We buy equipment for the rehabilitation wards of a group of public hospitals. Physiotherapists need a mobile, mains-powered ankle rehabilitation training robot that moves, assists or resists one foot of a seated patient, with a screen for exercises.

1. Deliver 200 machines a year.
2. Train either ankle, one at a time. Staff change sides without tools.
3. Move the foot from 25 degrees toes up to 45 degrees toes down, measured from square to the shank. Mechanical limits are set for each patient without tools and stay true at every knee angle.
4. Give the foot 45 N m continuously and reach 150 deg/s. Torque on the foot stays within 60 N m even if the software fails.
5. Carry a lower leg of 15 kg, and 300 N on the calf support.
6. Set the ankle's height under power from 320 to 560 mm above the floor, with the leg strapped in. On loss of power the height holds and the foot goes free.
7. Take shoes up to 120 mm across the ball, ankle axes 65 to 85 mm above the sole, and calf support 210 to 260 mm from the ankle.
8. Carry our standard touch monitor: 560 x 333 mm, 3.8 kg, VESA 100 holes.
9. Pass a door of 800 mm clear width; stay within 1,300 mm length in use, 1,500 mm height and 100 kg. One person wheels it and brakes it.
10. Run on 220 V and draw no more than 500 W. Meet IEC 60601-1. Patient and therapist can each stop all motion.
11. Withstand daily wiping with ward disinfectant.
12. Use spares of open standard sizes, so that we can tender for them separately, and allow service with hand tools.

The designer's answer:

**Loads first**

The foot sets the hardest case. 60 N m at the ball, 110 mm from the ankle axis, is 545 N. The leg and foot support, about 17.4 kg, add 171 N, so I size for 716 N with both in line. The calf adds 300 N, up to 290 mm from the ankle.

**One drive, two sides**

A motor and reducer on the ankle axis would be the simplest drive. But the motor alone is 112 mm long, and a foot beside the arm needs its middle about 150 mm out. The drive would sit where the other foot goes. So I lay the motor along the arm and send a through shaft across its tip, with a hub at each end.

The foot support must also change sides. With a single crank it would have to be turned round, which puts the sole toward the patient. I give it a crank on each side: the whole support comes off the right hub, shifts 300 mm and goes onto the left one. Three unevenly spaced 6 mm pins take the torque and allow only one position. A sprung plunger locks it.

The 48 V, 200 W servo gives 0.64 N m at 3,000 rpm. A 50:1 right-angle planetary reducer and a 24/48 spur pair make 100:1. At 80 per cent efficiency that is 0.64 x 100 x 0.8 = 51 N m, and 30 rpm is 180 deg/s. The foot support takes about 2.4 N m (2.4 kg at 0.1 m), which leaves 48 N m for the patient. A 100:1 reducer alone would carry 60 N m at its output; with the spur pair a 60 mm reducer rated at 40 N m sees 30. Tooth force is 60 / 0.048 = 1,250 N on module 2 teeth 20 mm wide. An outboard bearing supports the pinion.

The wheel runs on its own bearings round the shaft and drives it only through a hollow torque sensor, so one sensor reads both hubs. With 716 N at 150 mm, the nearer 6205 bearing carries 716 x 198 / 93 = 1.5 kN; the tooth force can add 1.1 kN, which makes 2.6 kN against a static rating of 7.8. The shaft is heat-treated 42CrMo4 with ground seats.

**Setting the height**

A vertical carriage would keep the ankle over one spot. Its slot, though, would be 240 mm of travel plus an arm about 140 mm high, all at finger height. An arm pivoting inside the cabinet moves only about 100 mm at the cabinet's front for the same travel, and two curved shutters that turn with it close the pocket. The price is 17 mm of fore-and-aft movement at the ankle. I choose the pivot, with 480 mm to the ankle.

The arm needs 300 x 0.77 = 231 N m for the calf load, and 71 N m for a 15 kg leg and about 94 N m for 20 kg of machine, both taken at the ankle: 396 N m. A 6,000 N actuator has a lever of at least 101 mm, so about 600 N m; I rate it at 560. Its 80 mm stroke takes 16 s. The screw is self-locking, so the height holds without a brake. The frame is a box of two 8 mm 6061 plates, 110 mm high, joined by webs. At the actuator's full 660 N m, the plates see 24 MPa beside their windows. Two UCFL205 units carry the 25 mm axle at about 3.3 kN each, with 0.5 kN more on the leg's side.

**Limits that follow the shank**

Stops fixed to the arm would be wrong as soon as the shank's angle changed: 45 degrees at the knee would shift them by 45 degrees. I put them on the calf yoke, which turns about the ankle axis. Knurled screws go into holes round the yoke's collars and meet a lug on each hub. Together the collars offer toes-up stops at 30, 15, 10, 0 and -5 degrees, and toes-down stops at 50, 35, 30, 20 and 15. At 60 N m one screw takes 1.5 kN; its 5.6 mm point sees about 220 MPa in bending, which calls for heat-treated steel.

A 10 mm plunger indexes the yoke every 15 degrees. Calf load and ankle reaction together are 147 N m, or 2.2 kN at the sector's rim: 29 MPa of shear. Sensors read the plunger. The arm moves only with it out, so the yoke follows the leg; the ankle drive runs only with it in. Felt washers steady the yoke meanwhile.

The calf support swings from right to left on a knuckle and locks by a knob. The sole slides 40 mm in steps of 10, and the cuff 100 mm. The foot plate is 120 mm wide at the ball, with 132 mm between the toe strap's legs. Its flanges bend away from the foot, so the tread stays open at both sides.

**How 200 a year shapes the pieces**

The large covers and arm shells are vacuum-formed ABS, 3 mm thick. Injection tools for pieces this size are hard to justify at 200 sets. Forming asks for draft (3 degrees on the arm shells), generous radii and trimmed edges. Tower, trays and brackets are laser-cut and bent steel. The 12 mm base plate is also ballast, and its legs reach past the ankle, outside the foot's swing. Most load-bearing arm, calf and foot pieces are milled 6061; the calf tray and foot plate are 5052 sheet, cut and bent. Hubs are turned from 304 because hands and disinfectant reach them. Gears are hobbed, with induction-hardened teeth.

**Wires and stops**

Mains enters at the back. Separate medical supplies feed the 48 V drive and the 24 V controls from trays in the two shoulders. Motor, encoder and signal cables enter the arm over its pivot, where they move least, and are clipped at both ends of the loop. The torque sensor's lead lies in two loose turns on a spool, since ankle and yoke together turn the shaft through 185 degrees.

The therapist has a mushroom button, the patient a cord that pulls off a magnetic key. Both act through a two-channel safety relay on the contactor, the driver's safe torque off and the actuator. A hardware permit relay in the same channels drops at 55 N m measured. A ball-detent coupling at the motor slips at 0.75 N m, which is 60 N m at the foot.

**Building and serving it**

Base and tower come first, then the shaft with its gear wheel, bearings and sensor. The gear motor goes onto one arm plate, the shaft goes in, and the second plate closes the box. The arm is hung on its axle and pinned to the actuator. Column, centre cover, trays, monitor and cables follow, then yoke, hubs and stop screws, the shoulder covers and rear panel, the calf and foot supports, and last the stop key. For service the white arm panels peel off to show the shell's screws, and a grease port for the gears.

**Against the tender**

1. 200 a year: the processes suit it; capacity is still to be tested.
2. Either side, no tools: met, by plungers and knobs. On the left the cuff is also turned round on its rail.
3. Range: met, 30 up and 50 down. The stops are hand-set and follow the shank, but in steps of 5 to 15 degrees. How the collars' threads take a full 60 N m against one screw is to be tested.
4. Torque and speed: the speed is met by calculation, 180 deg/s. The 45 N m aren't shown yet: the 48 calculated rest on an assumed efficiency, which must reach about 74 per cent, and on the motor's heat in the closed arm. Both are to be tested, and a shortfall calls for a stronger motor. The 60 N m limit is to be tested. The coupling's setting assumes 80 per cent efficiency; a loss-free train would pass 75 N m, and a foot driving it backwards could meet more. The 55 N m trip is therefore the first guard. Behind it the coupling misses the limit: it must give way to one between gear wheel and shaft that slips between 48 and 57 N m, as the foot support's 2.4 N m can add to it, and its room in the arm's tip has to be worked out. The model below has neither this coupling, nor the lock to the chair that point 5 calls for, nor the wipeable straps of point 11, and its release waits for all three.
5. 15 kg and 300 N: the frame and drives have the strength, with 24 MPa in the arm's plates against a yield of about 240, and 560 N m from the actuator for the 396 needed; the knuckle and the calf slide's clamp are to be tested. For tipping, 300 N acts up to 298 mm ahead of the front wheels' worst contact, 89 N m, which 78 kg balances with its centre 120 mm behind that contact. Where the centre lies has still to be worked out. A 545 N push along a level shank could slide or tip it backward, which is to be tested. By weight alone the wheels would need a grip of 545 / 765 = 0.71. With the ball at 623 + 110 = 733 mm, the rear ones would also have to stand 545 x 733 / 765 = 522 mm behind the weight's centre, which the 120 mm of length left can't promise. So a safe stand under that push is missed: the base must lock to the patient's chair by a joint stiff against bending, as the push tips the two apart. That joint has to be worked out, and which chairs can take these 400 N m is to be tested.
6. Height: met, 276 to 623 mm. It holds without power. The ankle has no brake, so the foot can drop to its stop; how freely it turns by hand against the gears' drag is to be tested.
7. Fit: met in the ranges. The plate is exactly 120 mm wide and its pad 118, the axis lies 58 to 98 mm above the pad in steps of 10, so it can be 5 mm off, and the cuff sets from 190 to 290 mm. How wide shoe heels sit in the heel cup is to be tested. The 3 mm foot plate is a weak spot. On a spine that ended at 115 mm, a long foot pushing at 150 mm would give about 160 MPa at the spine's corner against a yield of 193, too near it under a strapped-in foot. So the spine runs up to 160 mm, behind the push. Spread over the plate's width, the 400 N then bend it sideways: 158 N lie beyond each edge of the spine, 24 mm out on average, and these 3.8 N m over 40 mm of plate give 63 MPa. Twice that at the spine's corner would be 126, an estimate still to be tested.
8. Monitor: met, on VESA 100.
9. Size: met, 712 mm wide with the castors turned out, at most 1,180 mm long, and 1,316 mm high. I budget 78 kg; adding up the pieces gives nearer 86. Both are under 100, to be weighed; the chair lock and the new coupling must fit into the 14 kg left. All four castors have brakes; the pushing effort is to be tested.
10. Power: not shown yet. The drive supply's full 350 W plus 47 W for screen, computer and fan and about 10 W for relays and boards is 479 W at 85 per cent efficiency, and the actuator never runs with the ankle. That margin is thin, rests on assumed losses and is to be measured; if the draw is higher, the driver's power limit must be set lower. IEC 60601-1 is to be tested. Both stops are there.
11. Disinfectant: to be tested on painted ABS and on the foam pads, which are bonded on. The fabric straps are the weak point and must be unscrewed for washing. That misses daily wiping: they must become coated webbing with smooth buckles, whose hold is to be tested. The hook-and-loop bands close at any length, and the buckles must draw as tight on a slim calf and a small shoe; their form and range have to be worked out.
12. Spares: met for bearings, seals, keys and the motor's flange. Missed for the actuator, the reducer, the torque sensor, the safety coupling, the encoder and our own circuit boards, which tie us to particular sizes. Hand tools do for most service, but the shaft's bearings are pressed on and need a puller, and the bonded pinion and left bearing need heat as well: missed there. May these parts stay tied to their makers if we supply the fitting dimensions, and may a hand puller and a heat gun join the service kit?

design.py (build123d, millimetres) builds the pieces and their assembly, and ends with product, the parts list, where each made piece names the folder of its shop programs. Its other words: bodies: what moves as one, the first standing still; joins: how the copies of a body hold; joints: a tree, each at 0 in the pose drawn; stops: copies that meet at the end of a range; loops: pins that close a linkage; couples: gears, screws, belts and cables; followers: pushed along until they touch; cables: drawn only; order: each copy with the way it comes from, and how far; show: about six seconds of the product at work; pushed: stays until it is moved on; carries: the load of its use; yearly: how many are made in a year; spec: the ratings, loads, sizes and flows of such a product; turn: leaves its place by turning; drives: what moves each axis; tools: tool points with their payload; unit: two parts of one bought reducer or screw; tolerances: datums, sizes and fits that matter, by piece. Part 1 of 5:

FILE: design.py
"""Seated ankle rehabilitation training robot.

x runs along the ankle axis, the patient sits at -y, z is up. An actuator swings the arm to set the knee angle. A servo in the arm
turns a through shaft with a hub on each side, behind a safety coupling. The calf yoke is indexed about the same axis and carries the
ankle's hard stops, so that they follow the shank. Its index is sensed: the arm moves only with the plunger out and the yoke free to
follow the leg, and the ankle drive runs only with the plunger in. One foot support serves both hubs.
"""
import functools
import math

from build123d import *


# ---- axes
PIVOT_Y, PIVOT_Z = -58, 445  # the arm's pivot
ARM_L, ARM_UP = 480, 21  # pivot to ankle axis; pitch as drawn, the top of its working swing
ARM_OVER, BUFFER_PLAY = 1, 2  # beyond the actuator's end switches, the buffers' slots leave this angle and this gap
POCKET_SWING = 50  # the pocket's floor lies this far down: 8 degrees beyond the arm's swing, so that it traps no finger or toe
FOOT_DOWN, TOES_UP, TOES_DOWN = 25, 30, 50  # the foot as drawn, and its range from square to the shank
KEY_LINE = 15  # the hubs' lugs lie this far under level, toward the tower
YOKE_STEP, YOKE_UP = 15, 105  # index step and range of the calf yoke; as drawn it is at its lowest
KNUCKLE, CALF_X, CALF_AT, CALF_TRAVEL = 205, 150, 240, 100  # from the ankle axis
CUFF_SET = 35  # the cuff lies this far beyond its knob: it is set from 190 to 290 and stays a finger clear of the heel bridge
SOLE_TRAVEL, SOLE_STEP = 40, 10

# ---- covers
WALL = 3  # formed ABS
CASTOR_H, BASE_T = 100, 12
BASE_TOP = CASTOR_H + BASE_T
TOP_Z, TOP_FRONT, KNEE = 730, -58, (-234, 515)  # the centre cover seen from the side
FRONT_LEAN, REAR_LEAN, REAR_Y = 12, 3.5, 124
CREST_R, KNEE_R, CENTRE_EDGE = 25, 100, 7
CENTRE_HALF, CENTRE_AT = 97.1, (-215, 577)  # half its width, and the place where that holds
CENTRE_DRAFT, HOOD_DRAFT = 0.02, 0.03  # its sides lean in toward the front, the hood's also toward the top
CHIN_RISE, CHIN_R = 16, 30
POCKET_HALF, POCKET_GAP, SEAM = 53, 86, 0.6  # the pocket's upper lip and its floor lie POCKET_GAP from the arm's middle
BEZEL_HALF, BEZEL_T, BEZEL_END, BEZEL_R = 82, 2, 36, 34
SHOULDER_RIM, SHOULDER_HALF, SHOULDER_SWEEP, SHOULDER_FLARE, SHOULDER_DRAFT = 95, 227, 6, 1.5, 2  # each shoulder is turned forward by the sweep
SHOULDER_FRONT, SHOULDER_REAR_Z, SHOULDER_R, SHOULDER_EDGE = (-17, 701), 711, 45, 9
SHELL_R, SHELL_ROOT, SHELL_HALF, SHELL_L, SHELL_EDGE, SHELL_DRAFT = 70, 76, 49, 355, 12, 3
PANEL_HALF, PANEL_T, GLUE_LINE = 51.5, 1, 0.1
SLOT_HALF, SLOT_END = 8.5, 12  # the slot round the arm's tip
NOTCH_X, NOTCH_GAP = SHOULDER_RIM - 1.5, 1.2  # where the shoulders enter the hood

# ---- column and monitor
COLUMN_W, COLUMN_D, COLUMN_WALL, COLUMN_R, COLUMN_Y, COLUMN_TOP = 150, 55, 2.5, 8, 42, 1225
MONITOR_W, MONITOR_H, MONITOR_D, MONITOR_EDGE, SCREEN_W, SCREEN_H, SCREEN_UP = 560, 333, 47, 18, 527, 296, 5
MONITOR_AT, MONITOR_TILT, VESA = (0, -80, 1150), 3, 100
BOX_W, BOX_Z, BOX_T = 130, (833, 1030), 1.5  # the computer's housing on the column's back
BRACKET_T, BRACKET_H, BRACKET_REACH = 3, 130, 76

# ---- base and tower
CASTOR_X, CASTOR_Y, LEG_W, BASE_HALF, BASE_Y = 275, (-560, 225), 70, 258, (-175, 178)
TOWER_T, TOWER_TOP, TOWER_FOOT_Y, TOWER_FOOT_W, TOWER_BOLT_X = 6, 704, (-120, 148), 28, 82
TOWER_OUT = POCKET_HALF + TOWER_T
TOWER_BOLT_Y = (-100, -25, 50, 125)
DECK_T, DECK_BOLTS = 6, [(x, COLUMN_Y + y) for x in (-38, 38) for y in (-47, 47)]
TIE_T, TIE_L, TIE_H, TIE_Z, TIE_SCREW = 5, 176, 60, (160, 461), (74, 16)
LEVER, ACTUATOR_FOOT, LEVER_PIN_D, BUFFER_D = 110, (50, 134), 10, 18
ACTUATOR_SHUT, ACTUATOR_STROKE = 270, 80
AXLE_D, AXLE_HALF, AXLE_PLAY, AXLE_SPACER = 25, 94, 0.02, (32, 14.5)
PIVOT_NUT, PIVOT_PILOT = (20, 26, 5), (15.6, 8)  # the nut's spigot, head and the head's height; its pilot in the 16 mm bolt hole of a UCFL205
VENT_X, VENT, SHOULDER_LUG_AT, LUG_T = (152, 174, 196), (10, 220), (-100, 130), 5
CLIP_T, CLIP_W, CLIP_Z, SLEEVE_FLAT = 1.2, 10, 372, 27
LOOPS = {"harness": (5, -1, 40, -20, 1, -1), "motor": (7, 1, 58, 4, -1, -1), "encoder": (5, 1, 72, 16, 1, 1)}  # cables over the pivot: d, side, y on the tower, x on the sleeve, and which way each clip's screw lies
SHUTTER_R, SHUTTER_T, SHUTTER_ARC = 112, 1.5, (36, 101)
UPPER_SHUTTER_R, UPPER_SHUTTER_END, UPPER_SHUTTER_Z, UPPER_SHUTTER_SCREW_X = 177, 80, 77, 12
FLOOR_FROM = 77  # along the arm from the pivot
POST = 35  # the standoffs that carry covers and trays
TRAY_X, TRAY_T, TRAY_TOP, TRAY_FLANGE = TOWER_OUT + POST, 2, 630, 32
TRAY_POSTS, TRAY_FOOT_SCREWS = [(15, 605), (100, 605)], [(117, -60), (117, 120)]
SUPPLY_AT, DRIVER_AT, CONTACTOR_AT, RESISTOR_AT, BOARD_AT = (57, 465), (85, 245), (-5, 245), (25, 148), (45, 235)
CONTROL_BOARD, AMPLIFIER_BOARD, BOARD_T, BOARD_POST = (130, 100), (64, 44), 1.6, 10
SAFETY_AT = (-55, 205)
REAR_T, INLET_Z, FAN_Z, SPEAKER_Z, EARTH_STUD = 1.5, 228, 308, 390, (40, 200)
EARTH_AT, TRAY_PORT, PORT_SIZE, PLUG_H = (112, 385), (40, 335), (104, 26), 11
JACKS = {"safety": (45, 42), "safe power": (27, 42), "actuator": (13.6, 42), "position": (1, 42), "monitor": (-12, 42), "fan": (-29, 42), "driver": (-41, 42),
         "arm": (4, 30), "computer": (-17, 30), "supply": (-50, 28), "up": (-35, -42), "patient": (-20, -42), "therapist": (-2, -42), "down": (20, -42)}  # plugs of the control board
AMPLIFIER_JACKS = {"harness": (21, 0), "torque": (-16, 16), "magnet": (-2, 16), "index": (11, 16), "encoder": (-8, -16)}

# ---- inside the arm; stations are measured along the ankle axis from the arm's middle
PLATE_IN, PLATE_OUT, PLATE_HALF = 38, 46, 55
WEB_T, WEB_Y, WEB_SCREW_Z, WEB_SCREW_Y, WEB_DOWEL_Y = 12, (30, 385), 48, (50, 150, 250, 350), 100
SLEEVE_D, SLEEVE_PCD, SLEEVE_SPIGOT, BLOCK_SPIGOT, BLOCK_SET_X = 58, 47, 32, 18, 25
BLOCK_Y, BLOCK_HALF, BLOCK_FORK, BLOCK_SCREW_Y = (545, 605), 15, (26, 565), (554, 572)
MODULE, PINION_TEETH, WHEEL_TEETH, BACKLASH, GEAR_X = 2, 24, 48, 0.1, (17, 37)
GEAR_CENTRES = MODULE * (PINION_TEETH + WHEEL_TEETH) // 2
REDUCER_RATIO, REDUCER_X, REDUCER_BOLTS, REDUCER_PILOT, REDUCER_SHAFT = 50, 16, 44, 37, 16
PINION_BEARING_X, GREASE_Y, GREASE_PORT = 38.5, 100, 12
MOTOR_SIDE, MOTOR_PILOT, MOTOR_PCD, MOTOR_SHAFT, MOTOR_L, MOTOR_AT = 60, 50, 70, 14, 112, (-6, 210)  # 60 mm servo flange
SHAFT_D, SHAFT_END_D, SHAFT_HALF, SHAFT_COLLAR, SHAFT_FLANGE = 25, 20, 88, 31, (-15, -7)
JOURNAL_D, JOURNAL_LIMITS = SHAFT_D + 0.01, [-0.008, 0.001]  # 25 k5 under the inner rings of the 6205 and 6805 bearings
SENSOR_D, SENSOR_BORE, SENSOR_PCD = 70, 40, 56
MAIN_BEARING, WHEEL_BEARING, BEARING_X, WHEEL_BEARING_X, SPACER_T = (25, 52, 15), (25, 37, 7), (40.4, 38), (18, 28), 3  # 6205 and 6805; left and right
SEAT_D, SEAT_FLANGE, SEAT_PCD, SEAT_FACE, SEAT_END, WIPER = 62, 90, 77, 50, 60.5, (25, 40, 5)
WAVE_SPRING = (43.5, 51.6, 0.6, 2.4)  # bore, outside, sheet and working height
ENCODER_X, ENCODER_D, READER_SCREWS = (-33, -27.5), 54, [(-45, -8), (-45, 8)]
SPOOL_D, SPOOL_HUB, SPOOL_X, SPOOL_GROOVE, SPOOL_WINDOW, LEAD_D, LEAD_CLIP_Y = 80, 36, (-27.5, -20.5), 4, (10, 25.5, 205), 3, 55  # the window's size, radius and angle
SECTOR_T, SECTOR_R, SECTOR_IN, SECTOR_LUG, SECTOR_TAIL, SECTOR_SCREW_Y = 15, 65.5, 52, 69.5, (78, 65), (42, 66)
INDEX_PIN, SIGHT_D, SIGHT_R = 10, 4, 61.5  # a sensor looks at the plunger's pin through a cross hole
INDEX_BOARD, INDEX_BOARD_ARC, INDEX_BOARD_GAP, INDEX_SCREWS_AT, INDEX_JACK = (42.5, 64.5), (75, 222), 2, (58.5, (81, 216)), (47.5, 90)
MAGNET, KEY_D, KEY_H, KEY_EYE = (15, 3), 30, 11, 7.5  # the key of the magnetic stop
MAGNET_Y, MAGNET_W, MAGNET_SCREW_X, SHUTTER_SCREWS, AMPLIFIER_Y = 102, 19, 17, [(-25, 367), (25, 367)], 372

# ---- hubs
HUB_D, HUB_X, HUB_BOSS, HUB_TIP, HUB_END, HUB_RIM, HUB_RING = 100, (61, 75), 35, 30, 91, 4, (37, 44, 0.8)
DRIVE_PCD, DRIVE_PIN, DRIVE_ANGLES = 66, 6, (5, 110, 230)  # unevenly spaced: each crank fits its own hub only, and in one way
DOWEL_PRESS = 0.02  # the holes that hold the ISO 2338 m6 pins of cranks, heel bridge and yoke beam are reamed this much under size
NOSE_D, NOSE_NECK, NOSE_GROOVE, NOSE_END = 28, 18, (93, 98.4), 106
HUB_KEY, HUB_KEY_X, HUB_KEY_ANGLES, PINION_KEY, PINION_KEY_X = (6, 6, 25), 74.3, (-60, 60), (5, 5, 25), 31  # DIN 6885 A
HUB_DRUM, HUB_WAIST, HUB_WAIST_X, STOP_LUG = 83, 60, (62, 67.5), 15  # inside the yoke's collar; half the angle of the lug
# The stop screws stand in a row of holes round each collar. Both collars together give toes-up stops at 30, 15, 10, 0 and -5 degrees
# and toes-down stops at 50, 35, 30, 20 and 15
STOP_X, STOP_HOLES, STOP_HEAD, STOP_DOG = 64.3, (55, 40, 25, 10, -5, -20, -35, -55), (11.5, 7), (5.6, 12)

# ---- calf support, from the ankle axis
CHEEK_X, YOKE_HALF, BEAM_R, BUSH_D, CHEEK_EDGE, CHEEK_SCREWS = (52, 60), 24, (73, 92), 66, 6, [(-79, -7), (-79, 7)]
CHEEK_DOWELS, CHEEK_SEAT, FELT = [(-80, -18), (-80, 18)], 56.5, (71, 90, 2.5)
LINK_W, LINK_Z, LINK_ROOT, LINK_SCREW_X = 42, (18, 38), (114, 55), 13
KNUCKLE_D, SWING_Z, SWING_LEG, SWING_STOP, SWING_DOWEL, SWING_DROP = 12, -2, (40, 70), 14, (8, 24), 8
RAIL_Z, RAIL_W, RAIL_L, SADDLE, GUIDE_DEPTH = (-86, -74), 50, 126, (24, 70, 16), 4  # the shank of a 106 mm calf lies on the yoke's line
CALF_FLAT, CALF_R, CALF_SIDE, CALF_L, CALF_SCREW_Z = 40, 42, 22, 80, 56
SHEET_T, PAD_T, KNOB_SLOT = 3, 6, 8.4
STRAP_T, STRAP_ARC, STRAP_TAIL, PIPING = 3, 150, 16, 3
STRAP_BAR, STRAP_SCREWS = (48, 12, 3), 26  # a bar clamps each end over its whole width

# ---- foot support: y is square to the sole, z runs toward the toes
CRANK_X, CRANK_R, CRANK_BOSS, CRANK_FLAT, CRANK_END, CRANK_SEAT = (75, 87, 104), 41, 23, 32, (-55, -3), 81.5
BRIDGE_Z, BRIDGE_SCREW_Y, BRIDGE_DOWEL_Y, BRIDGE_STEM = (-118, -92), (-38, -20), (-49, -9), (44, 118)
BRIDGE_NOTCH, BRIDGE_GUSSET = ((20, -8, 25), 42), 40  # the notch clears the Achilles tendon with the toes down
T_SLOT_Z, T_NECK, T_PLAY, DETENT = (-106, -99), 17, 0.2, (5.5, 5, 1.5)  # the sole's slide; the knob's dog point, the depth of its holes and of the groove that joins them
FOOT_X, SOLE_Y, SOLE_HALF, HEEL_Z, TOE_Z, TOE_R = 150, 84, 49, -17, 176, 42
BALL_HALF, BALL_Z, WAIST_R = 60, 70, 4  # ahead of the instep strap the plate widens, for a shoe of 120 across the ball
FLANGE_LEG, INSTEP_FLANGE, BALL_FLANGE = 27, (-5, 62), (BALL_Z, 130)  # each strap has its pair of flanges under the sole
HEEL_DEPTH, HEEL_ARC, HEEL_LEG = 85, 120, 12
SPINE_T, SPINE_D, SPINE_TOP, SPINE_FOOT, SPINE_FOOT_TOP, SPINE_SCREW_Z, SOLE_KNOB_Y = 25, 18, 160, (36, 116), -78, (-45, 5, 55, 105, 150), 88  # its top lies behind the push of a long foot
STRAP_Y, STRAP_LEAN, TOE_STRAP, INSTEP_STRAP = 104, 25, (93, 52, 44), (28, 54, 87)  # place, width, straight leg


def tan(degrees):
    return math.tan(math.radians(degrees))


def polar(r, degrees, centre=(0, 0)):
    return (centre[0] + r * math.cos(math.radians(degrees)), centre[1] + r * math.sin(math.radians(degrees)))


def meet(p, a, q, b):
    """Where the line through p at a degrees crosses the line through q at b degrees."""
    (ux, uy), (vx, vy) = polar(1, a), polar(1, b)
    return polar(((q[0] - p[0]) * vy - (q[1] - p[1]) * vx) / (ux * vy - uy * vx), a, p)


def heading(p, q):
    return math.degrees(math.atan2(q[1] - p[1], q[0] - p[0]))


def outline(corners, inset=0):
    """A face from corners (x, y) or (x, y, radius), listed anticlockwise, drawn inset further in."""
    points = []
    for a, b, c in zip([corners[-1], *corners], corners, [*corners[1:], corners[0]]):
        first, second = heading(a, b), heading(b, c)
        convex = math.sin(math.radians(second - first)) > 0
        radius = b[2] - (inset if convex else -inset) if len(b) > 2 and b[2] else 0
        points.append((meet(polar(inset, first + 90, b), first, polar(inset, second + 90, b), second), radius))
    with BuildSketch(mode=Mode.PRIVATE) as face:
        Polygon(*[p for p, _ in points], align=None)
        for p, radius in points:
            if radius:
                fillet(face.vertices().sort_by_distance((*p, 0))[0], radius)
    return face.sketch


def rear_y(z):
    return REAR_Y + (TOP_Z - z) * tan(REAR_LEAN)


def side_x(y, z=CENTRE_AT[1]):
    """Half the width of the centre cover: it narrows toward the front, and the hood toward its top."""
    return CENTRE_HALF + (y - CENTRE_AT[0]) * CENTRE_DRAFT - (z - CENTRE_AT[1]) * HOOD_DRAFT


def place(frame, *point):
    return [round(v, 3) for v in (frame * Pos(*point)).position]


def way(frame, *direction):
    return [round(v, 5) for v in (frame * Pos(*direction)).position - frame.position]


def arm_angle(length):
    """How far the arm lies below its place as drawn, with the actuator at this length."""
    span = math.dist((PIVOT_Y, PIVOT_Z), ACTUATOR_FOOT)
    return ARM_UP + heading((PIVOT_Y, PIVOT_Z), ACTUATOR_FOOT) + math.degrees(math.acos((span**2 + LEVER**2 - length**2) / (2 * span * LEVER)))


ARM_ENDS = (arm_angle(ACTUATOR_SHUT), arm_angle(ACTUATOR_SHUT + ACTUATOR_STROKE))  # at the actuator's end switches

# ---- frames: ARM, SHAFT, YOKE and FOOT have their origin on the ankle axis
PIVOT = Pos(0, PIVOT_Y, PIVOT_Z)
ARM = PIVOT * Rot(-ARM_UP, 0, 0) * Pos(0, -ARM_L, 0)
YOKE = Pos(ARM.position)
SHAFT, FOOT = YOKE * Rot(-KEY_LINE, 0, 0), YOKE * Rot(-FOOT_DOWN, 0, 0)
FLIP = Rot(0, 180, 0)  # turns a piece of the right side into the left one
MONITOR = Pos(MONITOR_AT) * Rot(-MONITOR_TILT, 0, 0)
SLOPE, FRONT = heading((TOP_FRONT, TOP_Z), KNEE), 270 - FRONT_LEAN  # downhill along the two front faces
ROOF_WAY, FLOOR_WAY = 180 - ARM_UP, 180 - ARM_UP + POCKET_SWING
ROOF_AT, FLOOR_AT = polar(POCKET_GAP, ROOF_WAY - 90, (PIVOT_Y, PIVOT_Z)), polar(POCKET_GAP, FLOOR_WAY + 90, (PIVOT_Y, PIVOT_Z))
POCKET_TOP, POCKET_FOOT = meet(ROOF_AT, ROOF_WAY, KNEE, SLOPE), meet(FLOOR_AT, FLOOR_WAY, KNEE, FRONT)
NOSE_HEEL = meet(polar(0.5, FRONT - 90, SHOULDER_FRONT), FRONT, (0, BASE_TOP + 2), 0)
CHIN = meet(NOSE_HEEL, 180 - CHIN_RISE, KNEE, FRONT)
HOOD = Pos(0, *ROOF_AT) * Rot(-ARM_UP, 0, 0)  # its rim lies on z = 0
NOSE = Pos(0, *NOSE_HEEL) * Rot(-FRONT_LEAN, 0, 0)  # its rim lies on y = 0
SHOULDER_FRAME = Pos(SHOULDER_RIM, 0, 0) * Rot(0, 0, -SHOULDER_SWEEP)
AXIAL = Plane.YZ.location  # for pieces that are drawn with z along the ankle axis
SIDES = (FLIP, Location())  # left, right


# ================================================================ features that many pieces share
LOW = (Align.CENTER, Align.CENTER, Align.MIN)
PITCH = {3: 0.5, 4: 0.7, 5: 0.8, 6: 1, 8: 1.25, 10: 1.5, 12: 1.75}
CLEAR = {3: 3.4, 4: 4.5, 5: 5.5, 6: 6.6, 8: 9}
CLINCH = {3: (4.2, 6.3, 1.5), 4: (5.4, 7.9, 2)}  # self-clinching nuts: hole, body and its height
RIVET_NUTS = {4: (6, 6.9, 0.5, 4.7, 5.5, 10), 5: (7, 7.9, 0.6, 5.6, 6.4, 11.9)}  # hole, head and its height, neck, and how deep the thread starts and ends


def at(frame, point, normal):
    """A place in a frame, with z along normal."""
    return frame * Plane(point, z_dir=normal).location


def ring_of(pcd, count, start=0):
    return [polar(pcd / 2, start + k * 360 / count) for k in range(count)]


def grid(dx, dy, centre=(0, 0)):
    return [(centre[0] + i * dx / 2, centre[1] + j * dy / 2) for i in (-1, 1) for j in (-1, 1)]


def pair(d):
    return [(-d / 2, 0), (d / 2, 0)]


def turned(*profile):
    """A solid about z from its section (diameter, z)."""
    with BuildPart(mode=Mode.PRIVATE) as body:
        with BuildSketch(Plane.XZ):
            Polygon(*[(d / 2, z) for d, z in profile], align=None)
        revolve(axis=Axis.Z)
    return body.part


def tube(bore, d, start, end):
    return turned((bore, start), (d, start), (d, end), (bore, end))


def tapped(d, depth):
    """A blind thread below z = 0, with its core hole three pitches deeper."""
    core = round(round((d - PITCH[d]) * 20 + 0.01) / 20, 2)
    return turned((0, 0), (d, 0), (d, -depth), (core, -depth), (core, -depth - 3 * PITCH[d]), (0, -depth - 3 * PITCH[d]))


def sunk(d, depth):
    """A clearance hole below z = 0 for an ISO 10642 screw."""
    return turned((0, 0), (2.24 * d, 0), (CLEAR[d], (CLEAR[d] - 2.24 * d) / 2), (CLEAR[d], -depth), (0, -depth))


def plain(d, depth):
    return tube(0, d, -depth, 0)


def eased(d, depth):
    """A through hole below z = 0 whose far mouth, which stays open to the hand, is chamfered."""
    return turned((0, 0), (d, 0), (d, 0.5 - depth), (d + 1, -depth), (0, -depth))


def dowel_slot(d, depth):
    """The second hole of a pair of dowels: it clocks the piece, and is long toward the first."""
    with BuildPart(mode=Mode.PRIVATE) as slot:
        with BuildSketch():
            SlotOverall(d + 1, d + 0.02)
        extrude(amount=-depth)
    return slot.part


def bore_at(shape, frame, points, normal=(0, 0, 1)):
    """Takes the shape out of the piece at each point of a frame."""
    add([at(frame, point, normal) * shape for point in points], mode=Mode.SUBTRACT)


def bore_top(shape, z, points):
    bore_at(shape, Pos(0, 0, z), points)


def sheet_section(points, t, radius):
    """The section of a sheet t thick along its middle line, bent to an inside radius (one, or one for each bend)."""
    radii = [r + t / 2 for r in (radius if isinstance(radius, (list, tuple)) else [radius] * (len(points) - 2))]
    with BuildSketch(mode=Mode.PRIVATE) as section:
        with BuildLine():
            FilletPolyline(*points, radius=radii)
        trace(line_width=t)
    return section.sketch.clean()


def flange(p, q, t, radius, length, angle=90):
    """The bend and flange that rise from the edge p to q of a sheet on z = 0, whose outline runs anticlockwise."""
    along = heading(p, q)
    with BuildPart(mode=Mode.PRIVATE) as leg:
        with BuildSketch(Plane((*p, 0), x_dir=(*polar(1, along - 90), 0), z_dir=(*polar(-1, along), 0))):
            with BuildLine():
                outer, inner = CenterArc((0, t + radius), t + radius, -90, angle), CenterArc((0, t + radius), radius, -90, angle)
                Polyline(outer @ 1, outer @ 1 + Vector(polar(length, angle)), inner @ 1 + Vector(polar(length, angle)), inner @ 1)
                Line(outer @ 0, inner @ 0)
            make_face()
        extrude(amount=-math.dist(p, q))
    return leg.part


def channel(width, length, t, radius, leg):
    """A sheet on z = 0 with a flange along each of its sides."""
    a, b, c, d = (width / 2, -length / 2), (width / 2, length / 2), (-width / 2, length / 2), (-width / 2, -length / 2)
    with BuildPart(mode=Mode.PRIVATE) as sheet:
        Box(width, length, t, align=LOW)
        add([flange(a, b, t, radius, leg), flange(c, d, t, radius, leg)])
    return sheet.part


def prism(plane, corners, start, end):
    with BuildPart(mode=Mode.PRIVATE) as body:
        with BuildSketch(plane.offset(start)):
            add(outline(corners))
        extrude(amount=end - start)
    return body.part


def spur(teeth):
    """The outline of an involute gear of 20 degrees, with a tooth on x."""
    pitch, involute = MODULE * teeth / 2, lambda a: math.tan(a) - a
    base, tip, root = pitch * math.cos(math.radians(20)), pitch + MODULE, pitch - 1.25 * MODULE
    half = lambda r: math.degrees((math.pi * MODULE - BACKLASH) / 4 / pitch + involute(math.radians(20)) - involute(math.acos(min(base / r, 1))))
    start = max(base, root + 0.6)
    radii = [start + (tip - start) * k / 5 for k in range(6)]
    foot = half(start) + math.degrees(0.3 / root)
    with BuildLine(mode=Mode.PRIVATE) as tooth:
        for s in (-1, 1):
            Line(polar(root, s * foot), polar(start, s * half(start)))
            Spline(*[polar(r, s * half(r)) for r in radii])
        RadiusArc(polar(tip, -half(tip)), polar(tip, half(tip)), -tip)
        RadiusArc(polar(root, foot), polar(root, 360 / teeth - foot), -root)
    return Face(Wire([edge.rotate(Axis.Z, k * 360 / teeth) for k in range(teeth) for edge in tooth.edges()]))


# ================================================================ covers
def centre_body(corners, inset, up):
    """The centre cover's body from its side view; with up, its sides also lean in toward the top."""
    with BuildPart(mode=Mode.PRIVATE) as body:
        with BuildSketch(Plane.YZ):
            add(outline(corners, inset))
        extrude(amount=2 * CENTRE_HALF, both=True)
        for s in (-1, 1):
            split(bisect_by=Plane((s * (CENTRE_HALF - inset), *CENTRE_AT), z_dir=(s, -CENTRE_DRAFT, HOOD_DRAFT * up)), keep=Keep.BOTTOM)
        fillet([e for f in body.faces() if abs(f.normal_at().X) > 0.99 for e in f.edges()], CENTRE_EDGE - inset)
    return body.part


@functools.cache
def hood_body(inset):
    under = polar(-40, ROOF_WAY - 90, ROOF_AT)
    rear = meet(under, ROOF_WAY, (REAR_Y, TOP_Z), 90 + REAR_LEAN)
    corners = [(REAR_Y, TOP_Z, CENTRE_EDGE + 3), (TOP_FRONT, TOP_Z, CREST_R), meet(under, ROOF_WAY, KNEE, SLOPE), rear]
    return HOOD.inverse() * centre_body(corners, inset, 1)


@functools.cache
def nose_body(inset):
    crown, heel = polar(-40, SLOPE, POCKET_TOP), polar(-30, 180 - CHIN_RISE, NOSE_HEEL)
    corners = [(*crown, CREST_R), (*KNEE, KNEE_R), (*CHIN, CHIN_R), heel, meet(crown, -5, heel, FRONT)]
    return NOSE.inverse() * centre_body(corners, inset, 0)


def tapered(face, start, end, degrees):
    """A side view drawn out along x, with draft."""
    with BuildPart(mode=Mode.PRIVATE) as body:
        extrude(face, amount=end - start, dir=(0, 0, 1))
        draft([f for f in body.faces() if abs(f.normal_at().Z) < 0.5], Plane.XY, degrees)
    return Plane.YZ.offset(start) * body.part


def shoulder_corners(bottom):
    return [(rear_y(SHOULDER_REAR_Z), SHOULDER_REAR_Z, 2 * SHOULDER_EDGE), (*SHOULDER_FRONT, SHOULDER_R),
            (*meet(SHOULDER_FRONT, FRONT, (0, bottom), 0), SHOULDER_R), (rear_y(bottom), bottom, SHOULDER_R)]


SHOULDERS = {s: Rot(0, s * SHOULDER_FLARE, s * SHOULDER_SWEEP).inverse() for s in (-1, 1)}  # their own frames, square to the outer face


def shoulder_side(s, inset=0):
    """The outer face of the right (1) or left (-1) shoulder: it widens toward the back and the floor."""
    return Plane((s * SHOULDER_HALF, 0, SHOULDER_FRONT[1]), z_dir=way(SHOULDERS[s], s, 0, 0)).offset(-inset)


@functools.cache
def shoulder_body(inset):
    """The right shoulder; it runs on behind its rim and below the base."""
    with BuildPart(mode=Mode.PRIVATE) as body:
        add(SHOULDER_FRAME * tapered(outline(shoulder_corners(BASE_TOP - 60), inset - 60 * tan(SHOULDER_DRAFT)), -60, 180, SHOULDER_DRAFT))
        split(bisect_by=shoulder_side(1, inset), keep=Keep.BOTTOM)
        fillet(max(body.faces().filter_by(GeomType.PLANE), key=lambda f: f.normal_at().X).edges(), SHOULDER_EDGE - inset)
    return body.part


@functools.cache
def shell_body(inset, back=0):
    """Half the arm, from back behind its parting; it runs on past the root."""
    with BuildPart(mode=Mode.PRIVATE) as body:
        side = [(-SHELL_R, 0.5 - SHELL_R, SHELL_R - 1), (SHELL_L + 40, -SHELL_ROOT, 25), (SHELL_L + 40, SHELL_ROOT, 25), (-SHELL_R, SHELL_R - 0.5, SHELL_R - 1)]
        add(tapered(outline(side, inset - back * tan(SHELL_DRAFT)), -back, SHELL_HALF - inset, SHELL_DRAFT))
        fillet(body.faces().sort_by(Axis.X)[-1].edges(), SHELL_EDGE - inset)
    return body.part


def on(plane, point, along):
    """The place on a plane that a line through point meets, with z out of the plane."""
    spot = Vector(point) + Vector(along) * ((plane.origin - Vector(point)).dot(plane.z_dir) / Vector(along).dot(plane.z_dir))
    return Plane(spot, x_dir=plane.z_dir.cross(Vector(0, 1, 0) if abs(plane.z_dir.Y) < 0.9 else Vector(1, 0, 0)), z_dir=plane.z_dir).location


def drafted(p, q):
    """The shoulder's wall that stands on the rim from p to q, anticlockwise."""
    (x, y, z), (u, v, w) = place(SHOULDER_FRAME, 0, *p[:2]), way(SHOULDER_FRAME, tan(SHOULDER_DRAFT), *polar(1, heading(p, q) - 90))
    return lambda s: Plane((s * x, y, z), z_dir=(s * u, v, w))


SHOULDER_TOP = drafted(*shoulder_corners(0)[:2])
SHOULDER_BACK = drafted(shoulder_corners(0)[3], shoulder_corners(0)[0])
REAR = Plane((0, REAR_Y, TOP_Z), z_dir=(0, *polar(1, REAR_LEAN)))
STOP_BUTTON = on(SHOULDER_TOP(1), (160, 58, 0), (0, 0, 1))
BUTTONS = [on(SHOULDER_TOP(s), (s * x, y, 0), (0, 0, 1)) for s, x, y in ((-1, 158, 80), (-1, 158, 25), (1, 132, 86))]  # arm up, arm down, reset
SOCKETS = [on(shoulder_side(-1), (0, y, 588), (1, 0, 0)) for y in (74, 44)]  # the patient's and the therapist's hand switch, wired alike
SHOULDER_SCREWS = {s: [on(SHOULDER_BACK(s), (s * 118, 0, z), (0, 1, 0)) for z in (170, 390, 600)] for s in (-1, 1)}
SHOULDER_LUGS = {s: on(shoulder_side(s), (0, *SHOULDER_LUG_AT), (1, 0, 0)) for s in (-1, 1)}  # a screw holds each front corner
HOOD_POSTS, NOSE_POSTS = [(-106.5, 616)], [(CENTRE_AT[0], 494), (CENTRE_AT[0], 419), (-115, 388)]  # the screws in the sides
TIES = [Plane(on(REAR.offset(-WALL), (0, 0, z), (0, 1, 0)).position, (-1, 0, 0), REAR.z_dir).location for z in TIE_Z]  # their outer faces; y is up
HOOD_SCREWS = [TIES[1] * Pos(s * TIE_SCREW[0], TIE_SCREW[1], WALL) for s in (-1, 1)]
SHELL_SCREWS = [(y, z) for y in (125, 270) for z in (-36, 36)]  # under the white panel


def hood_holes():
    return [HOOD.inverse() * spot for spot in [at(Location(), (s * CENTRE_HALF, *p), (s, 0, 0)) for s in (-1, 1) for p in HOOD_POSTS] + HOOD_SCREWS]


def nose_holes():
    return [at(NOSE.inverse(), (s * CENTRE_HALF, *p), (s, 0, 0)) for s in (-1, 1) for p in NOSE_POSTS]


def make_hood():
    """The upper part of the centre cover: top deck, slope and back."""
    with BuildPart() as hood:
        add(hood_body(0))
        add(hood_body(WALL), mode=Mode.SUBTRACT)
        split(bisect_by=Plane.XY, keep=Keep.TOP)
        for s in (-1, 1):  # the shoulders enter its sides
            with BuildSketch(Plane(HOOD.inverse() * Plane.YZ.offset(s * NOTCH_X).location)):
                add(outline(shoulder_corners(0), -NOTCH_GAP))
            extrude(amount=s * 30, mode=Mode.SUBTRACT)
        with BuildSketch(Plane(HOOD.inverse() * Pos(0, COLUMN_Y, TOP_Z))):
            RectangleRounded(COLUMN_W + 2, COLUMN_D + 2, COLUMN_R + 1)
        extrude(amount=2 * WALL, both=True, mode=Mode.SUBTRACT)
        with Locations(*hood_holes()):
            Cylinder(2.75, 5 * WALL, mode=Mode.SUBTRACT)
    return hood.part


def make_nose():
    """The lower part of the centre cover, with the mouth of the pocket."""
    to = NOSE.inverse()
    with BuildPart() as nose:
        add(nose_body(0))
        add(nose_body(WALL), mode=Mode.SUBTRACT)
        split(bisect_by=Plane.XZ, keep=Keep.TOP)
        split(bisect_by=Plane(to * HOOD).offset(-SEAM), keep=Keep.BOTTOM)
        with BuildSketch(Plane.XZ):
            with Locations((0, place(to, 0, *POCKET_FOOT)[2] - 2)):
                RectangleRounded(2 * POCKET_HALF + 1, 600, 8, align=(Align.CENTER, Align.MIN))
        extrude(amount=300, mode=Mode.SUBTRACT)
        with Locations(*nose_holes()):
            Cylinder(2.75, 5 * WALL, mode=Mode.SUBTRACT)
    return nose.part


@functools.cache
def shoulder_skin():
    with BuildPart(mode=Mode.PRIVATE) as skin:
        add(shoulder_body(0))
        add(shoulder_body(WALL), mode=Mode.SUBTRACT)
        split(bisect_by=Plane.YZ.offset(SHOULDER_RIM), keep=Keep.TOP)
        # the lower edge is square to the outer face, and lets air in under it
        split(bisect_by=Plane((SHOULDER_RIM, rear_y(BASE_TOP), BASE_TOP), z_dir=way(SHOULDERS[1], 0, 0, 1)), keep=Keep.TOP)
    return skin.part


def shoulder_holes(s):
    fittings = [(STOP_BUTTON, 22.5), (BUTTONS[2], 22.5)] if s > 0 else [(p, 22.5) for p in BUTTONS[:2]] + [(p, 9) for p in SOCKETS]
    return [(SHOULDERS[s].inverse() * p, d) for p, d in fittings + [(p, 5.5) for p in [*SHOULDER_SCREWS[s], SHOULDER_LUGS[s]]]]


def shoulder(s):
    with BuildPart() as cover:
        add(SHOULDERS[s].inverse() * (shoulder_skin() if s > 0 else mirror(shoulder_skin(), Plane.YZ, mode=Mode.PRIVATE)))
        for spot, d in shoulder_holes(s):
            with Locations(spot):
                Cylinder(d / 2, 3 * WALL, mode=Mode.SUBTRACT)
    return cover.part


def make_right_shoulder():
    return shoulder(1)


def make_left_shoulder():
    return shoulder(-1)


def make_stop_doubler():
    """Glued under the right shoulder's top, it spreads a blow on the emergency stop."""
    with BuildPart() as doubler:
        with BuildSketch(Plane.XY.offset(-WALL - GLUE_LINE)):
            RectangleRounded(104, 66, 6)
            Circle(22.5 / 2, mode=Mode.SUBTRACT)
            with Locations(tuple((STOP_BUTTON.inverse() * BUTTONS[2]).position)[:2]):
                Circle(17, mode=Mode.SUBTRACT)  # room for the reset button's nut
        extrude(amount=-WALL)
    return doubler.part


def arm_shell(s):
    with BuildPart() as shell:
        add(shell_body(0))
        add(shell_body(WALL, 5), mode=Mode.SUBTRACT)
        split(bisect_by=Plane.XZ.offset(-SHELL_L), keep=Keep.TOP)
        split(bisect_by=Plane.YZ.offset(SEAM / 2), keep=Keep.TOP)
        with Locations((0, SLOT_END, 0)):  # half the slot for the index sector
            Box(2 * SLOT_HALF, 200, 200, align=(Align.CENTER, Align.MAX, Align.CENTER), mode=Mode.SUBTRACT)
        with Locations((0, MAGNET_Y, s * SHELL_R)):  # the seat of the magnetic stop comes through
            Box(MAGNET_W + 1, MAGNET_W + 1, 20, mode=Mode.SUBTRACT)
        with Locations(Plane.YZ.offset(SHELL_HALF)):
            Hole(SEAT_FLANGE / 2 + 1, 2 * WALL)
            with Locations(*SHELL_SCREWS):
                CounterSinkHole(CLEAR[4] / 2, 1.12 * 4, 2 * WALL, 90)
            if s > 0:
                with Locations((GREASE_Y, 0)):  # under the panel, a grease gun reaches the gears
                    Hole(GREASE_PORT / 2, 2 * WALL)
    return shell.part


def make_right_arm_shell():
    return arm_shell(1)


def make_left_arm_shell():
    """Formed on the same tool and turned over."""
    return arm_shell(-1)


def make_arm_panel():
    """The white side panel: it hides the shell's screws, and is stuck on with a tape that peels off for service."""
    with BuildPart() as panel:
        with BuildSketch(Plane.YZ.offset(SHELL_HALF + GLUE_LINE)):
            add(outline([(0, -PANEL_HALF), (SHELL_L - 2, -PANEL_HALF, 5), (SHELL_L - 2, PANEL_HALF, 5), (0, PANEL_HALF)]))
            Circle(SEAT_FLANGE / 2 + 1, mode=Mode.SUBTRACT)
        extrude(amount=PANEL_T)
    return panel.part


UPPER_BEZEL = Plane((0, *POCKET_TOP), x_dir=(1, 0, 0), z_dir=(0, *polar(1, SLOPE - 90)))
LOWER_BEZEL = Plane((0, *POCKET_FOOT), x_dir=(1, 0, 0), z_dir=(0, *polar(1, FRONT - 90)))


def make_upper_bezel():
    with BuildPart() as bezel:
        with BuildSketch():
            add(outline([(-BEZEL_HALF, 0), (BEZEL_HALF, 0), (BEZEL_HALF, BEZEL_END, BEZEL_R), (-BEZEL_HALF, BEZEL_END, BEZEL_R)]))
        extrude(amount=BEZEL_T)
    return bezel.part


def make_lower_bezel():
    """Bent hot over the nose's knee."""
    top = polar(BEZEL_T / 2, SLOPE - 90, polar(SEAM + 0.4, SLOPE, POCKET_TOP))
    foot = polar(BEZEL_T / 2, FRONT - 90, polar(BEZEL_END, FRONT, POCKET_FOOT))
    with BuildPart() as bezel:
        with BuildSketch(Plane.YZ):
            add(sheet_section([top, meet(top, SLOPE, foot, FRONT), foot], BEZEL_T, KNEE_R))
        extrude(amount=BEZEL_HALF, both=True)
        with BuildSketch(LOWER_BEZEL):
            add(outline([(-BEZEL_HALF, -BEZEL_END, BEZEL_R), (BEZEL_HALF, -BEZEL_END, BEZEL_R), (BEZEL_HALF, 500), (-BEZEL_HALF, 500)]))
            add(outline([(0.5 - POCKET_HALF, 0, 8), (POCKET_HALF - 0.5, 0, 8), (POCKET_HALF - 0.5, 600), (0.5 - POCKET_HALF, 600)]), mode=Mode.SUBTRACT)
        extrude(amount=200, both=True, mode=Mode.INTERSECT)
    return bezel.part


# ================================================================ base, tower and column
CASTORS = [(s * CASTOR_X, y) for y in CASTOR_Y for s in (-1, 1)]
TOWER_BOLTS = [(s * TOWER_BOLT_X, y) for s in (-1, 1) for y in TOWER_BOLT_Y]
PIVOT_BOLTS = [(PIVOT_Y, PIVOT_Z + s * 49.5) for s in (-1, 1)]  # UCFL205
LEVER_AT = polar(LEVER, -ARM_UP, (PIVOT_Y, PIVOT_Z))
FLOOR_L = round(math.dist(FLOOR_AT, POCKET_FOOT)) - 7 - FLOOR_FROM
FLOOR = Pos(0, *FLOOR_AT) * Rot(POCKET_SWING - ARM_UP, 0, 0) * Pos(0, -FLOOR_FROM - FLOOR_L / 2, -DECK_T / 2)
COLUMN_FOOT = TOWER_TOP + 2 * DECK_T
COLUMN_BACK = COLUMN_Y + COLUMN_D / 2
BRACKET = MONITOR * Plane((0, MONITOR_D, 0), (-1, 0, 0), (0, 1, 0)).location
BRACKET_HOLES = [(COLUMN_Y - 12, MONITOR_AT[2] + dz) for dz in (-45, 35)]
BRACKET_IN, BACK_SEAT = COLUMN_W / 2 + RIVET_NUTS[5][2], RIVET_NUTS[4][2]  # what is screwed to the column sits on the heads of rivet nuts
BOX = Plane((0, COLUMN_BACK + BACK_SEAT + POST + BOX_T, sum(BOX_Z) / 2), (1, 0, 0), (0, -1, 0)).location
BOX_POSTS, COMPUTER_Z, COMPUTER_HOLES = (BOX_Z[0] + 14, BOX_Z[1] - 14), 950, 104
BACK_NUTS = [(0, z) for z in BOX_POSTS] + [(s * COMPUTER_HOLES / 2, COMPUTER_Z) for s in (-1, 1)]
COLUMN_PORTS = (872, 1062)  # cables pass to the computer at the back and to the monitor at the front


def upright(s, x):
    """The plane of a plate on the right (1) or left (-1), seen from outside."""
    return Plane((s * x, 0, 0), (0, s, 0), (s, 0, 0)).location


def make_base_plate():
    """It is also the ballast; the legs reach past the ankle, outside the foot's swing."""
    inner, outer, end = CASTOR_X - LEG_W / 2, CASTOR_X + LEG_W / 2, LEG_W / 2 - 1
    ear = [polar(LEG_W / math.sqrt(2), a, (CASTOR_X, CASTOR_Y[1])) for a in (0, 90)]
    right = [(inner, BASE_Y[0], 60), (inner, CASTOR_Y[0] - LEG_W / 2, end), (outer, CASTOR_Y[0] - LEG_W / 2, end), (outer, BASE_Y[0] - 40, 150), (BASE_HALF, BASE_Y[0] + 110, 150),
             (*meet(ear[0], 45, (BASE_HALF, 0), 90), 40), (*ear[0], end), (*ear[1], end), (*meet(ear[1], 45, (0, BASE_Y[1]), 0), 40)]
    with BuildPart() as base:
        with BuildSketch():
            add(outline(right + [(-x, y, r) for x, y, r in reversed(right)]))
            with Locations(*[(s * x, 20) for s in (-1, 1) for x in VENT_X]):  # cooling air comes in under the shoulders, and no finger
                SlotOverall(VENT[1], VENT[0], rotation=90, mode=Mode.SUBTRACT)
        extrude(amount=BASE_T)
        bore_top(plain(12, BASE_T), BASE_T, CASTORS)
        bore_top(eased(8, BASE_T), BASE_T, TOWER_BOLTS)
        bore_top(eased(5, BASE_T), BASE_T, [(s * x, y) for s in (-1, 1) for x, y in TRAY_FOOT_SCREWS])
    return base.part


def make_actuator_lug():
    rise = ACTUATOR_FOOT[1] - BASE_TOP
    with BuildPart() as lug:
        with BuildSketch():
            add(outline([(-30, -rise), (30, -rise), (30, 6 - rise), (0, 15.5, 10), (-30, 6 - rise)]))
            Circle(10.1 / 2, mode=Mode.SUBTRACT)
        extrude(amount=TOWER_T)
    return lug.part


def make_shoulder_lug():
    """Stands on the base, against the inside of a shoulder."""
    with BuildPart() as lug:
        with BuildSketch(Plane.XY.offset(-WALL)):
            low = BASE_TOP - SHOULDER_LUG_AT[1] + 0.2
            add(outline([(-12, low), (12, low), (12, 10, 6), (-12, 10, 6)]))
        extrude(amount=-LUG_T)
        bore_top(plain(4, LUG_T), -WALL, [(0, 0)])
    return lug.part


def make_pivot_nut():
    """Welded into a tower side, it gives the bearing's bolt the thread of a full nut, and its pilot locates the bearing."""
    (spigot, head, high), (pilot, long) = PIVOT_NUT, PIVOT_PILOT
    with BuildPart() as nut:
        add(turned((12, -high), (head, -high), (head, 0), (spigot - 0.1, 0), (spigot - 0.1, TOWER_T - 0.7), (spigot - 1.1, TOWER_T - 0.2), (pilot, TOWER_T - 0.2),
                   (pilot, TOWER_T + long - 0.5), (pilot - 1, TOWER_T + long), (12, TOWER_T + long)))
    return nut.part


def clip_screw(d):
    """From a cable's middle to the screw of its P-clip."""
    return d / 2 + 8


def tower_side(s):
    """Its inner face lines the pocket; the curved slot is the arm's end stop."""
    gap, low, back = WALL + 1, BASE_TOP + 2 * TOWER_T, WALL + TIE_T
    slope, front, rear = polar(gap, SLOPE + 90, KNEE), polar(gap, FRONT + 90, KNEE), polar(-back, REAR_LEAN, (REAR_Y, TOP_Z))
    corners = [(TOWER_FOOT_Y[0], low), (TOWER_FOOT_Y[1], low), meet(rear, 90 + REAR_LEAN, (0, low + 5), 0), meet(rear, 90 + REAR_LEAN, (0, TOWER_TOP), 0), meet(slope, SLOPE, (0, TOWER_TOP), 0),
               (*meet(slope, SLOPE, front, FRONT), KNEE_R), (*meet(front, FRONT, (0, CHIN[1] + 15), 0), CHIN_R), (TOWER_FOOT_Y[0], low + 6)]
    with BuildPart() as side:
        with BuildSketch():
            add(outline(corners))
            for window in ([(-215, 190, 12), (112, 160, 20), (100, 350, 12), (-10, 350, 10), (-55, 298, 20)], [(-25, 625, 15), (90, 625, 15), (86, 682, 15), (-25, 682, 15)], [(82, 480, 12), (108, 480, 12), (104, 585, 12), (-45, 585, 8)]):
                add(outline(window), mode=Mode.SUBTRACT)
            with Locations((PIVOT_Y, PIVOT_Z)):
                Circle(21, mode=Mode.SUBTRACT)
                SlotArc(CenterArc((0, 0), LEVER, ARM_ENDS[0] - ARM_UP - ARM_OVER, ARM_ENDS[1] - ARM_ENDS[0] + 2 * ARM_OVER, mode=Mode.PRIVATE), BUFFER_D + 2 * BUFFER_PLAY, mode=Mode.SUBTRACT)
        extrude(amount=TOWER_T)
        add(flange(corners[0], corners[1], TOWER_T, TOWER_T, TOWER_FOOT_W))
        bore_top(plain(PIVOT_NUT[0], TOWER_T), TOWER_T, PIVOT_BOLTS)
        bore_top(plain(4, TOWER_T), TOWER_T, HOOD_POSTS + NOSE_POSTS + TRAY_POSTS + [(y + hand * clip_screw(d), CLIP_Z) for d, where, y, _, hand, _ in LOOPS.values() if where == s])
        bore_at(plain(CLEAR[8], TOWER_T), Location(), [(y, BASE_TOP + TOWER_T, TOWER_BOLT_X - POCKET_HALF) for y in TOWER_BOLT_Y], (0, 1, 0))
        if s < 0:
            mirror(about=Plane.YZ, mode=Mode.REPLACE)
    return side.part


def make_right_tower_side():
    return tower_side(1)


def make_left_tower_side():
    return tower_side(-1)


def column_plate(width, hole):
    with BuildPart() as plate:
        with BuildSketch():
            with Locations((0, COLUMN_Y)):
                RectangleRounded(width, 120, 8)
                SlotOverall(80, 34, mode=Mode.SUBTRACT)  # cables to the monitor
        extrude(amount=DECK_T)
        bore_top(plain(hole, DECK_T), DECK_T, DECK_BOLTS)
    return plate.part


def make_tower_deck():
    return column_plate(2 * TOWER_OUT + 20, 6)


def make_column_foot():
    return column_plate(COLUMN_W + 14, CLEAR[6])


def make_rear_tie():
    with BuildPart() as tie:
        with BuildSketch():
            RectangleRounded(TIE_L, TIE_H, 5)
        extrude(amount=TIE_T)
        bore_top(plain(4, TIE_T), TIE_T, grid(2 * TIE_SCREW[0], 2 * TIE_SCREW[1]))
    return tie.part


def make_pocket_floor():
    with BuildPart() as floor:
        Box(2 * POCKET_HALF, FLOOR_L, DECK_T / 2, align=LOW)
    return floor.part


SUPPLY_HOLES, DRIVER_HOLES, CONTACTOR_HOLES, RESISTOR_HOLES, SAFETY_HOLES = grid(50, 150, SUPPLY_AT), 130, 58, 112, 86
BOARD_HOLES = grid(CONTROL_BOARD[0] - 10, CONTROL_BOARD[1] - 10)
UNIT_HOLES = [(DRIVER_AT[0], DRIVER_AT[1] + s * DRIVER_HOLES / 2) for s in (-1, 1)] + [(CONTACTOR_AT[0], CONTACTOR_AT[1] + s * CONTACTOR_HOLES / 2) for s in (-1, 1)]

UNIT_HOLES += [(RESISTOR_AT[0] + s * RESISTOR_HOLES / 2, RESISTOR_AT[1]) for s in (-1, 1)] + [(SAFETY_AT[0], SAFETY_AT[1] + s * SAFETY_HOLES / 2) for s in (-1, 1)]
BOARD_POSTS = [(BOARD_AT[0] + x, BOARD_AT[1] + y) for x, y in BOARD_HOLES]


def tray(s):
    """Carries the electrics in a shoulder; its rear flange lies against the shoulder's back wall."""
    back, low = SHOULDER_BACK(1).offset(-WALL), BASE_TOP + 2 * TRAY_T
    bend = math.degrees(math.acos(-back.z_dir.X))
    foot, top = (polar(-2 * TRAY_T * tan(bend / 2), REAR_LEAN, tuple(on(back, (TRAY_X, 0, z), (0, 1, 0)).position)[1:]) for z in (low + 14, TRAY_TOP))
    corners = [(-85, low), (foot[0] - 14, low), (foot[0] - 14, low + 4), foot, top, (-5, TRAY_TOP, 10), (-15, 370, 30), (-85, 230, 30)]
    with BuildPart() as plate:
        with BuildSketch():
            add(outline(corners))
            with Locations(TRAY_PORT):
                SlotOverall(*PORT_SIZE, mode=Mode.SUBTRACT)  # the looms cross here
        extrude(amount=TRAY_T)
        add([flange(*corners[:2], TRAY_T, TRAY_T, TRAY_FLANGE), flange(foot, top, TRAY_T, TRAY_T, TRAY_FLANGE, bend)])
        bore_top(plain(CLEAR[4], TRAY_T), TRAY_T, TRAY_POSTS + SUPPLY_HOLES)
        bore_top(plain(CLINCH[4 if s > 0 else 3][0], TRAY_T), TRAY_T, UNIT_HOLES if s > 0 else BOARD_POSTS)
        bore_at(plain(CLEAR[6], TRAY_T), Location(), [(y, BASE_TOP + TRAY_T, x - TRAY_X) for x, y in TRAY_FOOT_SCREWS], (0, 1, 0))
        for spot in SHOULDER_SCREWS[1]:
            add(upright(1, TRAY_X).inverse() * spot * plain(CLINCH[4][0], 3 * WALL), mode=Mode.SUBTRACT)
        if s < 0:
            mirror(about=Plane.YZ, mode=Mode.REPLACE)
    return plate.part


def make_right_tray():
    return tray(1)


def make_left_tray():
    return tray(-1)


REAR_PANEL = TIES[0] * Pos(0, -TIE_Z[0], 0)  # y is close to the height over the floor
TIE_SPAN = (TIES[1].position - TIES[0].position).length
REAR_SCREWS = [(s * TIE_SCREW[0], TIE_Z[0] + dy - TIE_SCREW[1]) for s in (-1, 1) for dy in (0, TIE_SPAN)]
INLET_SCREWS, FAN_SCREWS, SPEAKER_SCREWS = [(-20, INLET_Z), (20, INLET_Z)], grid(71.5, 71.5, (0, FAN_Z)), grid(53, 53, (0, SPEAKER_Z))


def make_rear_panel():
    with BuildPart() as panel:
        with BuildSketch():
            with Locations((0, BASE_TOP + 2)):
                RectangleRounded(2 * SHOULDER_RIM - 3, TIE_Z[0] + TIE_SPAN - BASE_TOP - 5, 3, align=(Align.CENTER, Align.MIN))
            with Locations((0, INLET_Z)):
                RectangleRounded(27.5, 47.5, 2, mode=Mode.SUBTRACT)  # IEC 60320 C14 inlet with switch
            for z, r in ((FAN_Z, 38), (SPEAKER_Z, 27)):  # grilles
                for dy in range(-(r - 4) // 7 * 7 + 7, r - 3, 7):
                    with Locations((0, z + dy)):
                        SlotOverall(2 * round(math.sqrt(r * r - dy * dy)) - 2, 4, mode=Mode.SUBTRACT)
        extrude(amount=REAR_T)
        bore_top(plain(CLEAR[4], REAR_T), REAR_T, REAR_SCREWS + FAN_SCREWS)
        bore_top(plain(CLEAR[3], REAR_T), REAR_T, INLET_SCREWS + SPEAKER_SCREWS)
    return panel.part


def make_column():
    with BuildPart() as column:
        with BuildSketch(Plane.XY.offset(COLUMN_FOOT)):
            RectangleRounded(COLUMN_W, COLUMN_D, COLUMN_R)
            RectangleRounded(COLUMN_W - 2 * COLUMN_WALL, COLUMN_D - 2 * COLUMN_WALL, COLUMN_R - COLUMN_WALL, mode=Mode.SUBTRACT)
        extrude(amount=COLUMN_TOP - COLUMN_FOOT)
        for s, z in zip((1, -1), COLUMN_PORTS):
            bore_at(plain(25, COLUMN_WALL), Location(), [(0, s * COLUMN_D / 2, z)], (0, s, 0))
        bore_at(plain(RIVET_NUTS[4][0], COLUMN_WALL), Location(), [(x, COLUMN_D / 2, z) for x, z in BACK_NUTS], (0, 1, 0))
        for s in (-1, 1):
            bore_at(plain(RIVET_NUTS[5][0], COLUMN_WALL), Pos(0, -COLUMN_Y, 0), [(s * COLUMN_W / 2, *p) for p in BRACKET_HOLES], (s, 0, 0))
    return column.part


def make_column_cap():
    with BuildPart() as cap:
        with BuildSketch():
            RectangleRounded(COLUMN_W, COLUMN_D, COLUMN_R)
        extrude(amount=BRACKET_T)
    return cap.part


def make_monitor_bracket():
    with BuildPart() as bracket:
        add(channel(2 * (BRACKET_IN - BRACKET_T), BRACKET_H, BRACKET_T, BRACKET_T, BRACKET_REACH))
        bore_top(plain(CLEAR[4], BRACKET_T), BRACKET_T, grid(VESA, VESA))  # VESA 100
        for s in (-1, 1):
            bore_at(plain(CLEAR[6], BRACKET_T), BRACKET.inverse(), [(s * (BRACKET_IN + BRACKET_T), *p) for p in BRACKET_HOLES], (s, 0, 0))
    return bracket.part


def make_computer_housing():
    """A tray on the column's back, with a wedge-shaped vent in each side."""
    w, h, leg = BOX_W / 2 - 2 * BOX_T, (BOX_Z[1] - BOX_Z[0]) / 2 - 2 * BOX_T, POST - BOX_T - 0.5
    with BuildPart() as box:
        add(channel(2 * w, 2 * h, BOX_T, BOX_T, leg))
        add([flange((s * (w - 2), s * h), (-s * (w - 2), s * h), BOX_T, BOX_T, leg) for s in (-1, 1)])
        add(prism(Plane.YZ, [(-20, 28, 1), (35, 9, 2), (35, 31, 2)], -BOX_W, BOX_W), mode=Mode.SUBTRACT)
        with BuildSketch():
            with GridLocations(0, 9, 1, 9):
                SlotOverall(80, 4)
        extrude(amount=BOX_T, mode=Mode.SUBTRACT)
        bore_top(plain(CLEAR[4], BOX_T), BOX_T, [(0, z - sum(BOX_Z) / 2) for z in BOX_POSTS])
    return box.part


def board(size, holes):
    with BuildPart() as pcb:
        with BuildSketch():
            RectangleRounded(*size, 3)
        extrude(amount=BOARD_T)
        bore_top(plain(3.2, BOARD_T), BOARD_T, holes)
    return pcb.part


def make_control_board():
    return board(CONTROL_BOARD, BOARD_HOLES)


def make_amplifier_board():
    return board(AMPLIFIER_BOARD, AMPLIFIER_HOLES)


def make_index_board():
    """Lies beside the index sector, with a sensor over each cross hole."""
    with BuildPart() as pcb:
        with BuildSketch():
            with BuildLine():
                inner, outer = (CenterArc((0, 0), r, INDEX_BOARD_ARC[0], INDEX_BOARD_ARC[1] - INDEX_BOARD_ARC[0]) for r in INDEX_BOARD)
                Line(inner @ 0, outer @ 0)
                Line(inner @ 1, outer @ 1)
            make_face()
        extrude(amount=BOARD_T)
        bore_top(plain(3.2, BOARD_T), BOARD_T, INDEX_SCREWS)
    return pcb.part


# ================================================================ the arm's frame and the ankle drive but for the hubs
AMPLIFIER_HOLES = grid(AMPLIFIER_BOARD[0] - 8, AMPLIFIER_BOARD[1] - 8)
AMPLIFIER_POSTS = [(AMPLIFIER_Y + x, y) for x, y in AMPLIFIER_HOLES]
WEB_SCREWS = [(y, s * WEB_SCREW_Z) for s in (-1, 1) for y in WEB_SCREW_Y]
WEB_DOWELS = [(WEB_DOWEL_Y, s * WEB_SCREW_Z) for s in (-1, 1)]
SLEEVE_SCREWS = [(ARM_L + x, y) for x, y in ring_of(SLEEVE_PCD, 4, 45)]
BLOCK_SCREWS = [(y, 0) for y in BLOCK_SCREW_Y]
REDUCER_SCREWS = grid(REDUCER_BOLTS, REDUCER_BOLTS, (GEAR_CENTRES, 0))
SEAT_SCREWS, SENSOR_SCREWS = ring_of(SEAT_PCD, 6, 30), ring_of(SENSOR_PCD, 6)
INDEX_SCREWS = [polar(INDEX_SCREWS_AT[0], a) for a in INDEX_SCREWS_AT[1]]
UPPER_SHUTTER_SCREWS = [(s * UPPER_SHUTTER_SCREW_X, WEB_Y[1], PLATE_HALF - WEB_T / 2) for s in (-1, 1)]
SPIRAL_X = sum(SPOOL_X) / 2
PINION = ARM * AXIAL * Pos(GEAR_CENTRES, 0, 0) * Rot(0, 0, 180 / PINION_TEETH - (ARM_UP - KEY_LINE) * WHEEL_TEETH / PINION_TEETH)
MOTOR = ARM * Plane((*MOTOR_AT, 0), (1, 0, 0), (0, 1, 0)).location
INDEX_ANGLES = [a - ARM_UP for a in range(0, YOKE_UP + 1, YOKE_STEP)]  # up from the arm's line
SIGHTS = [polar(SIGHT_R, 180 - a) for a in INDEX_ANGLES]
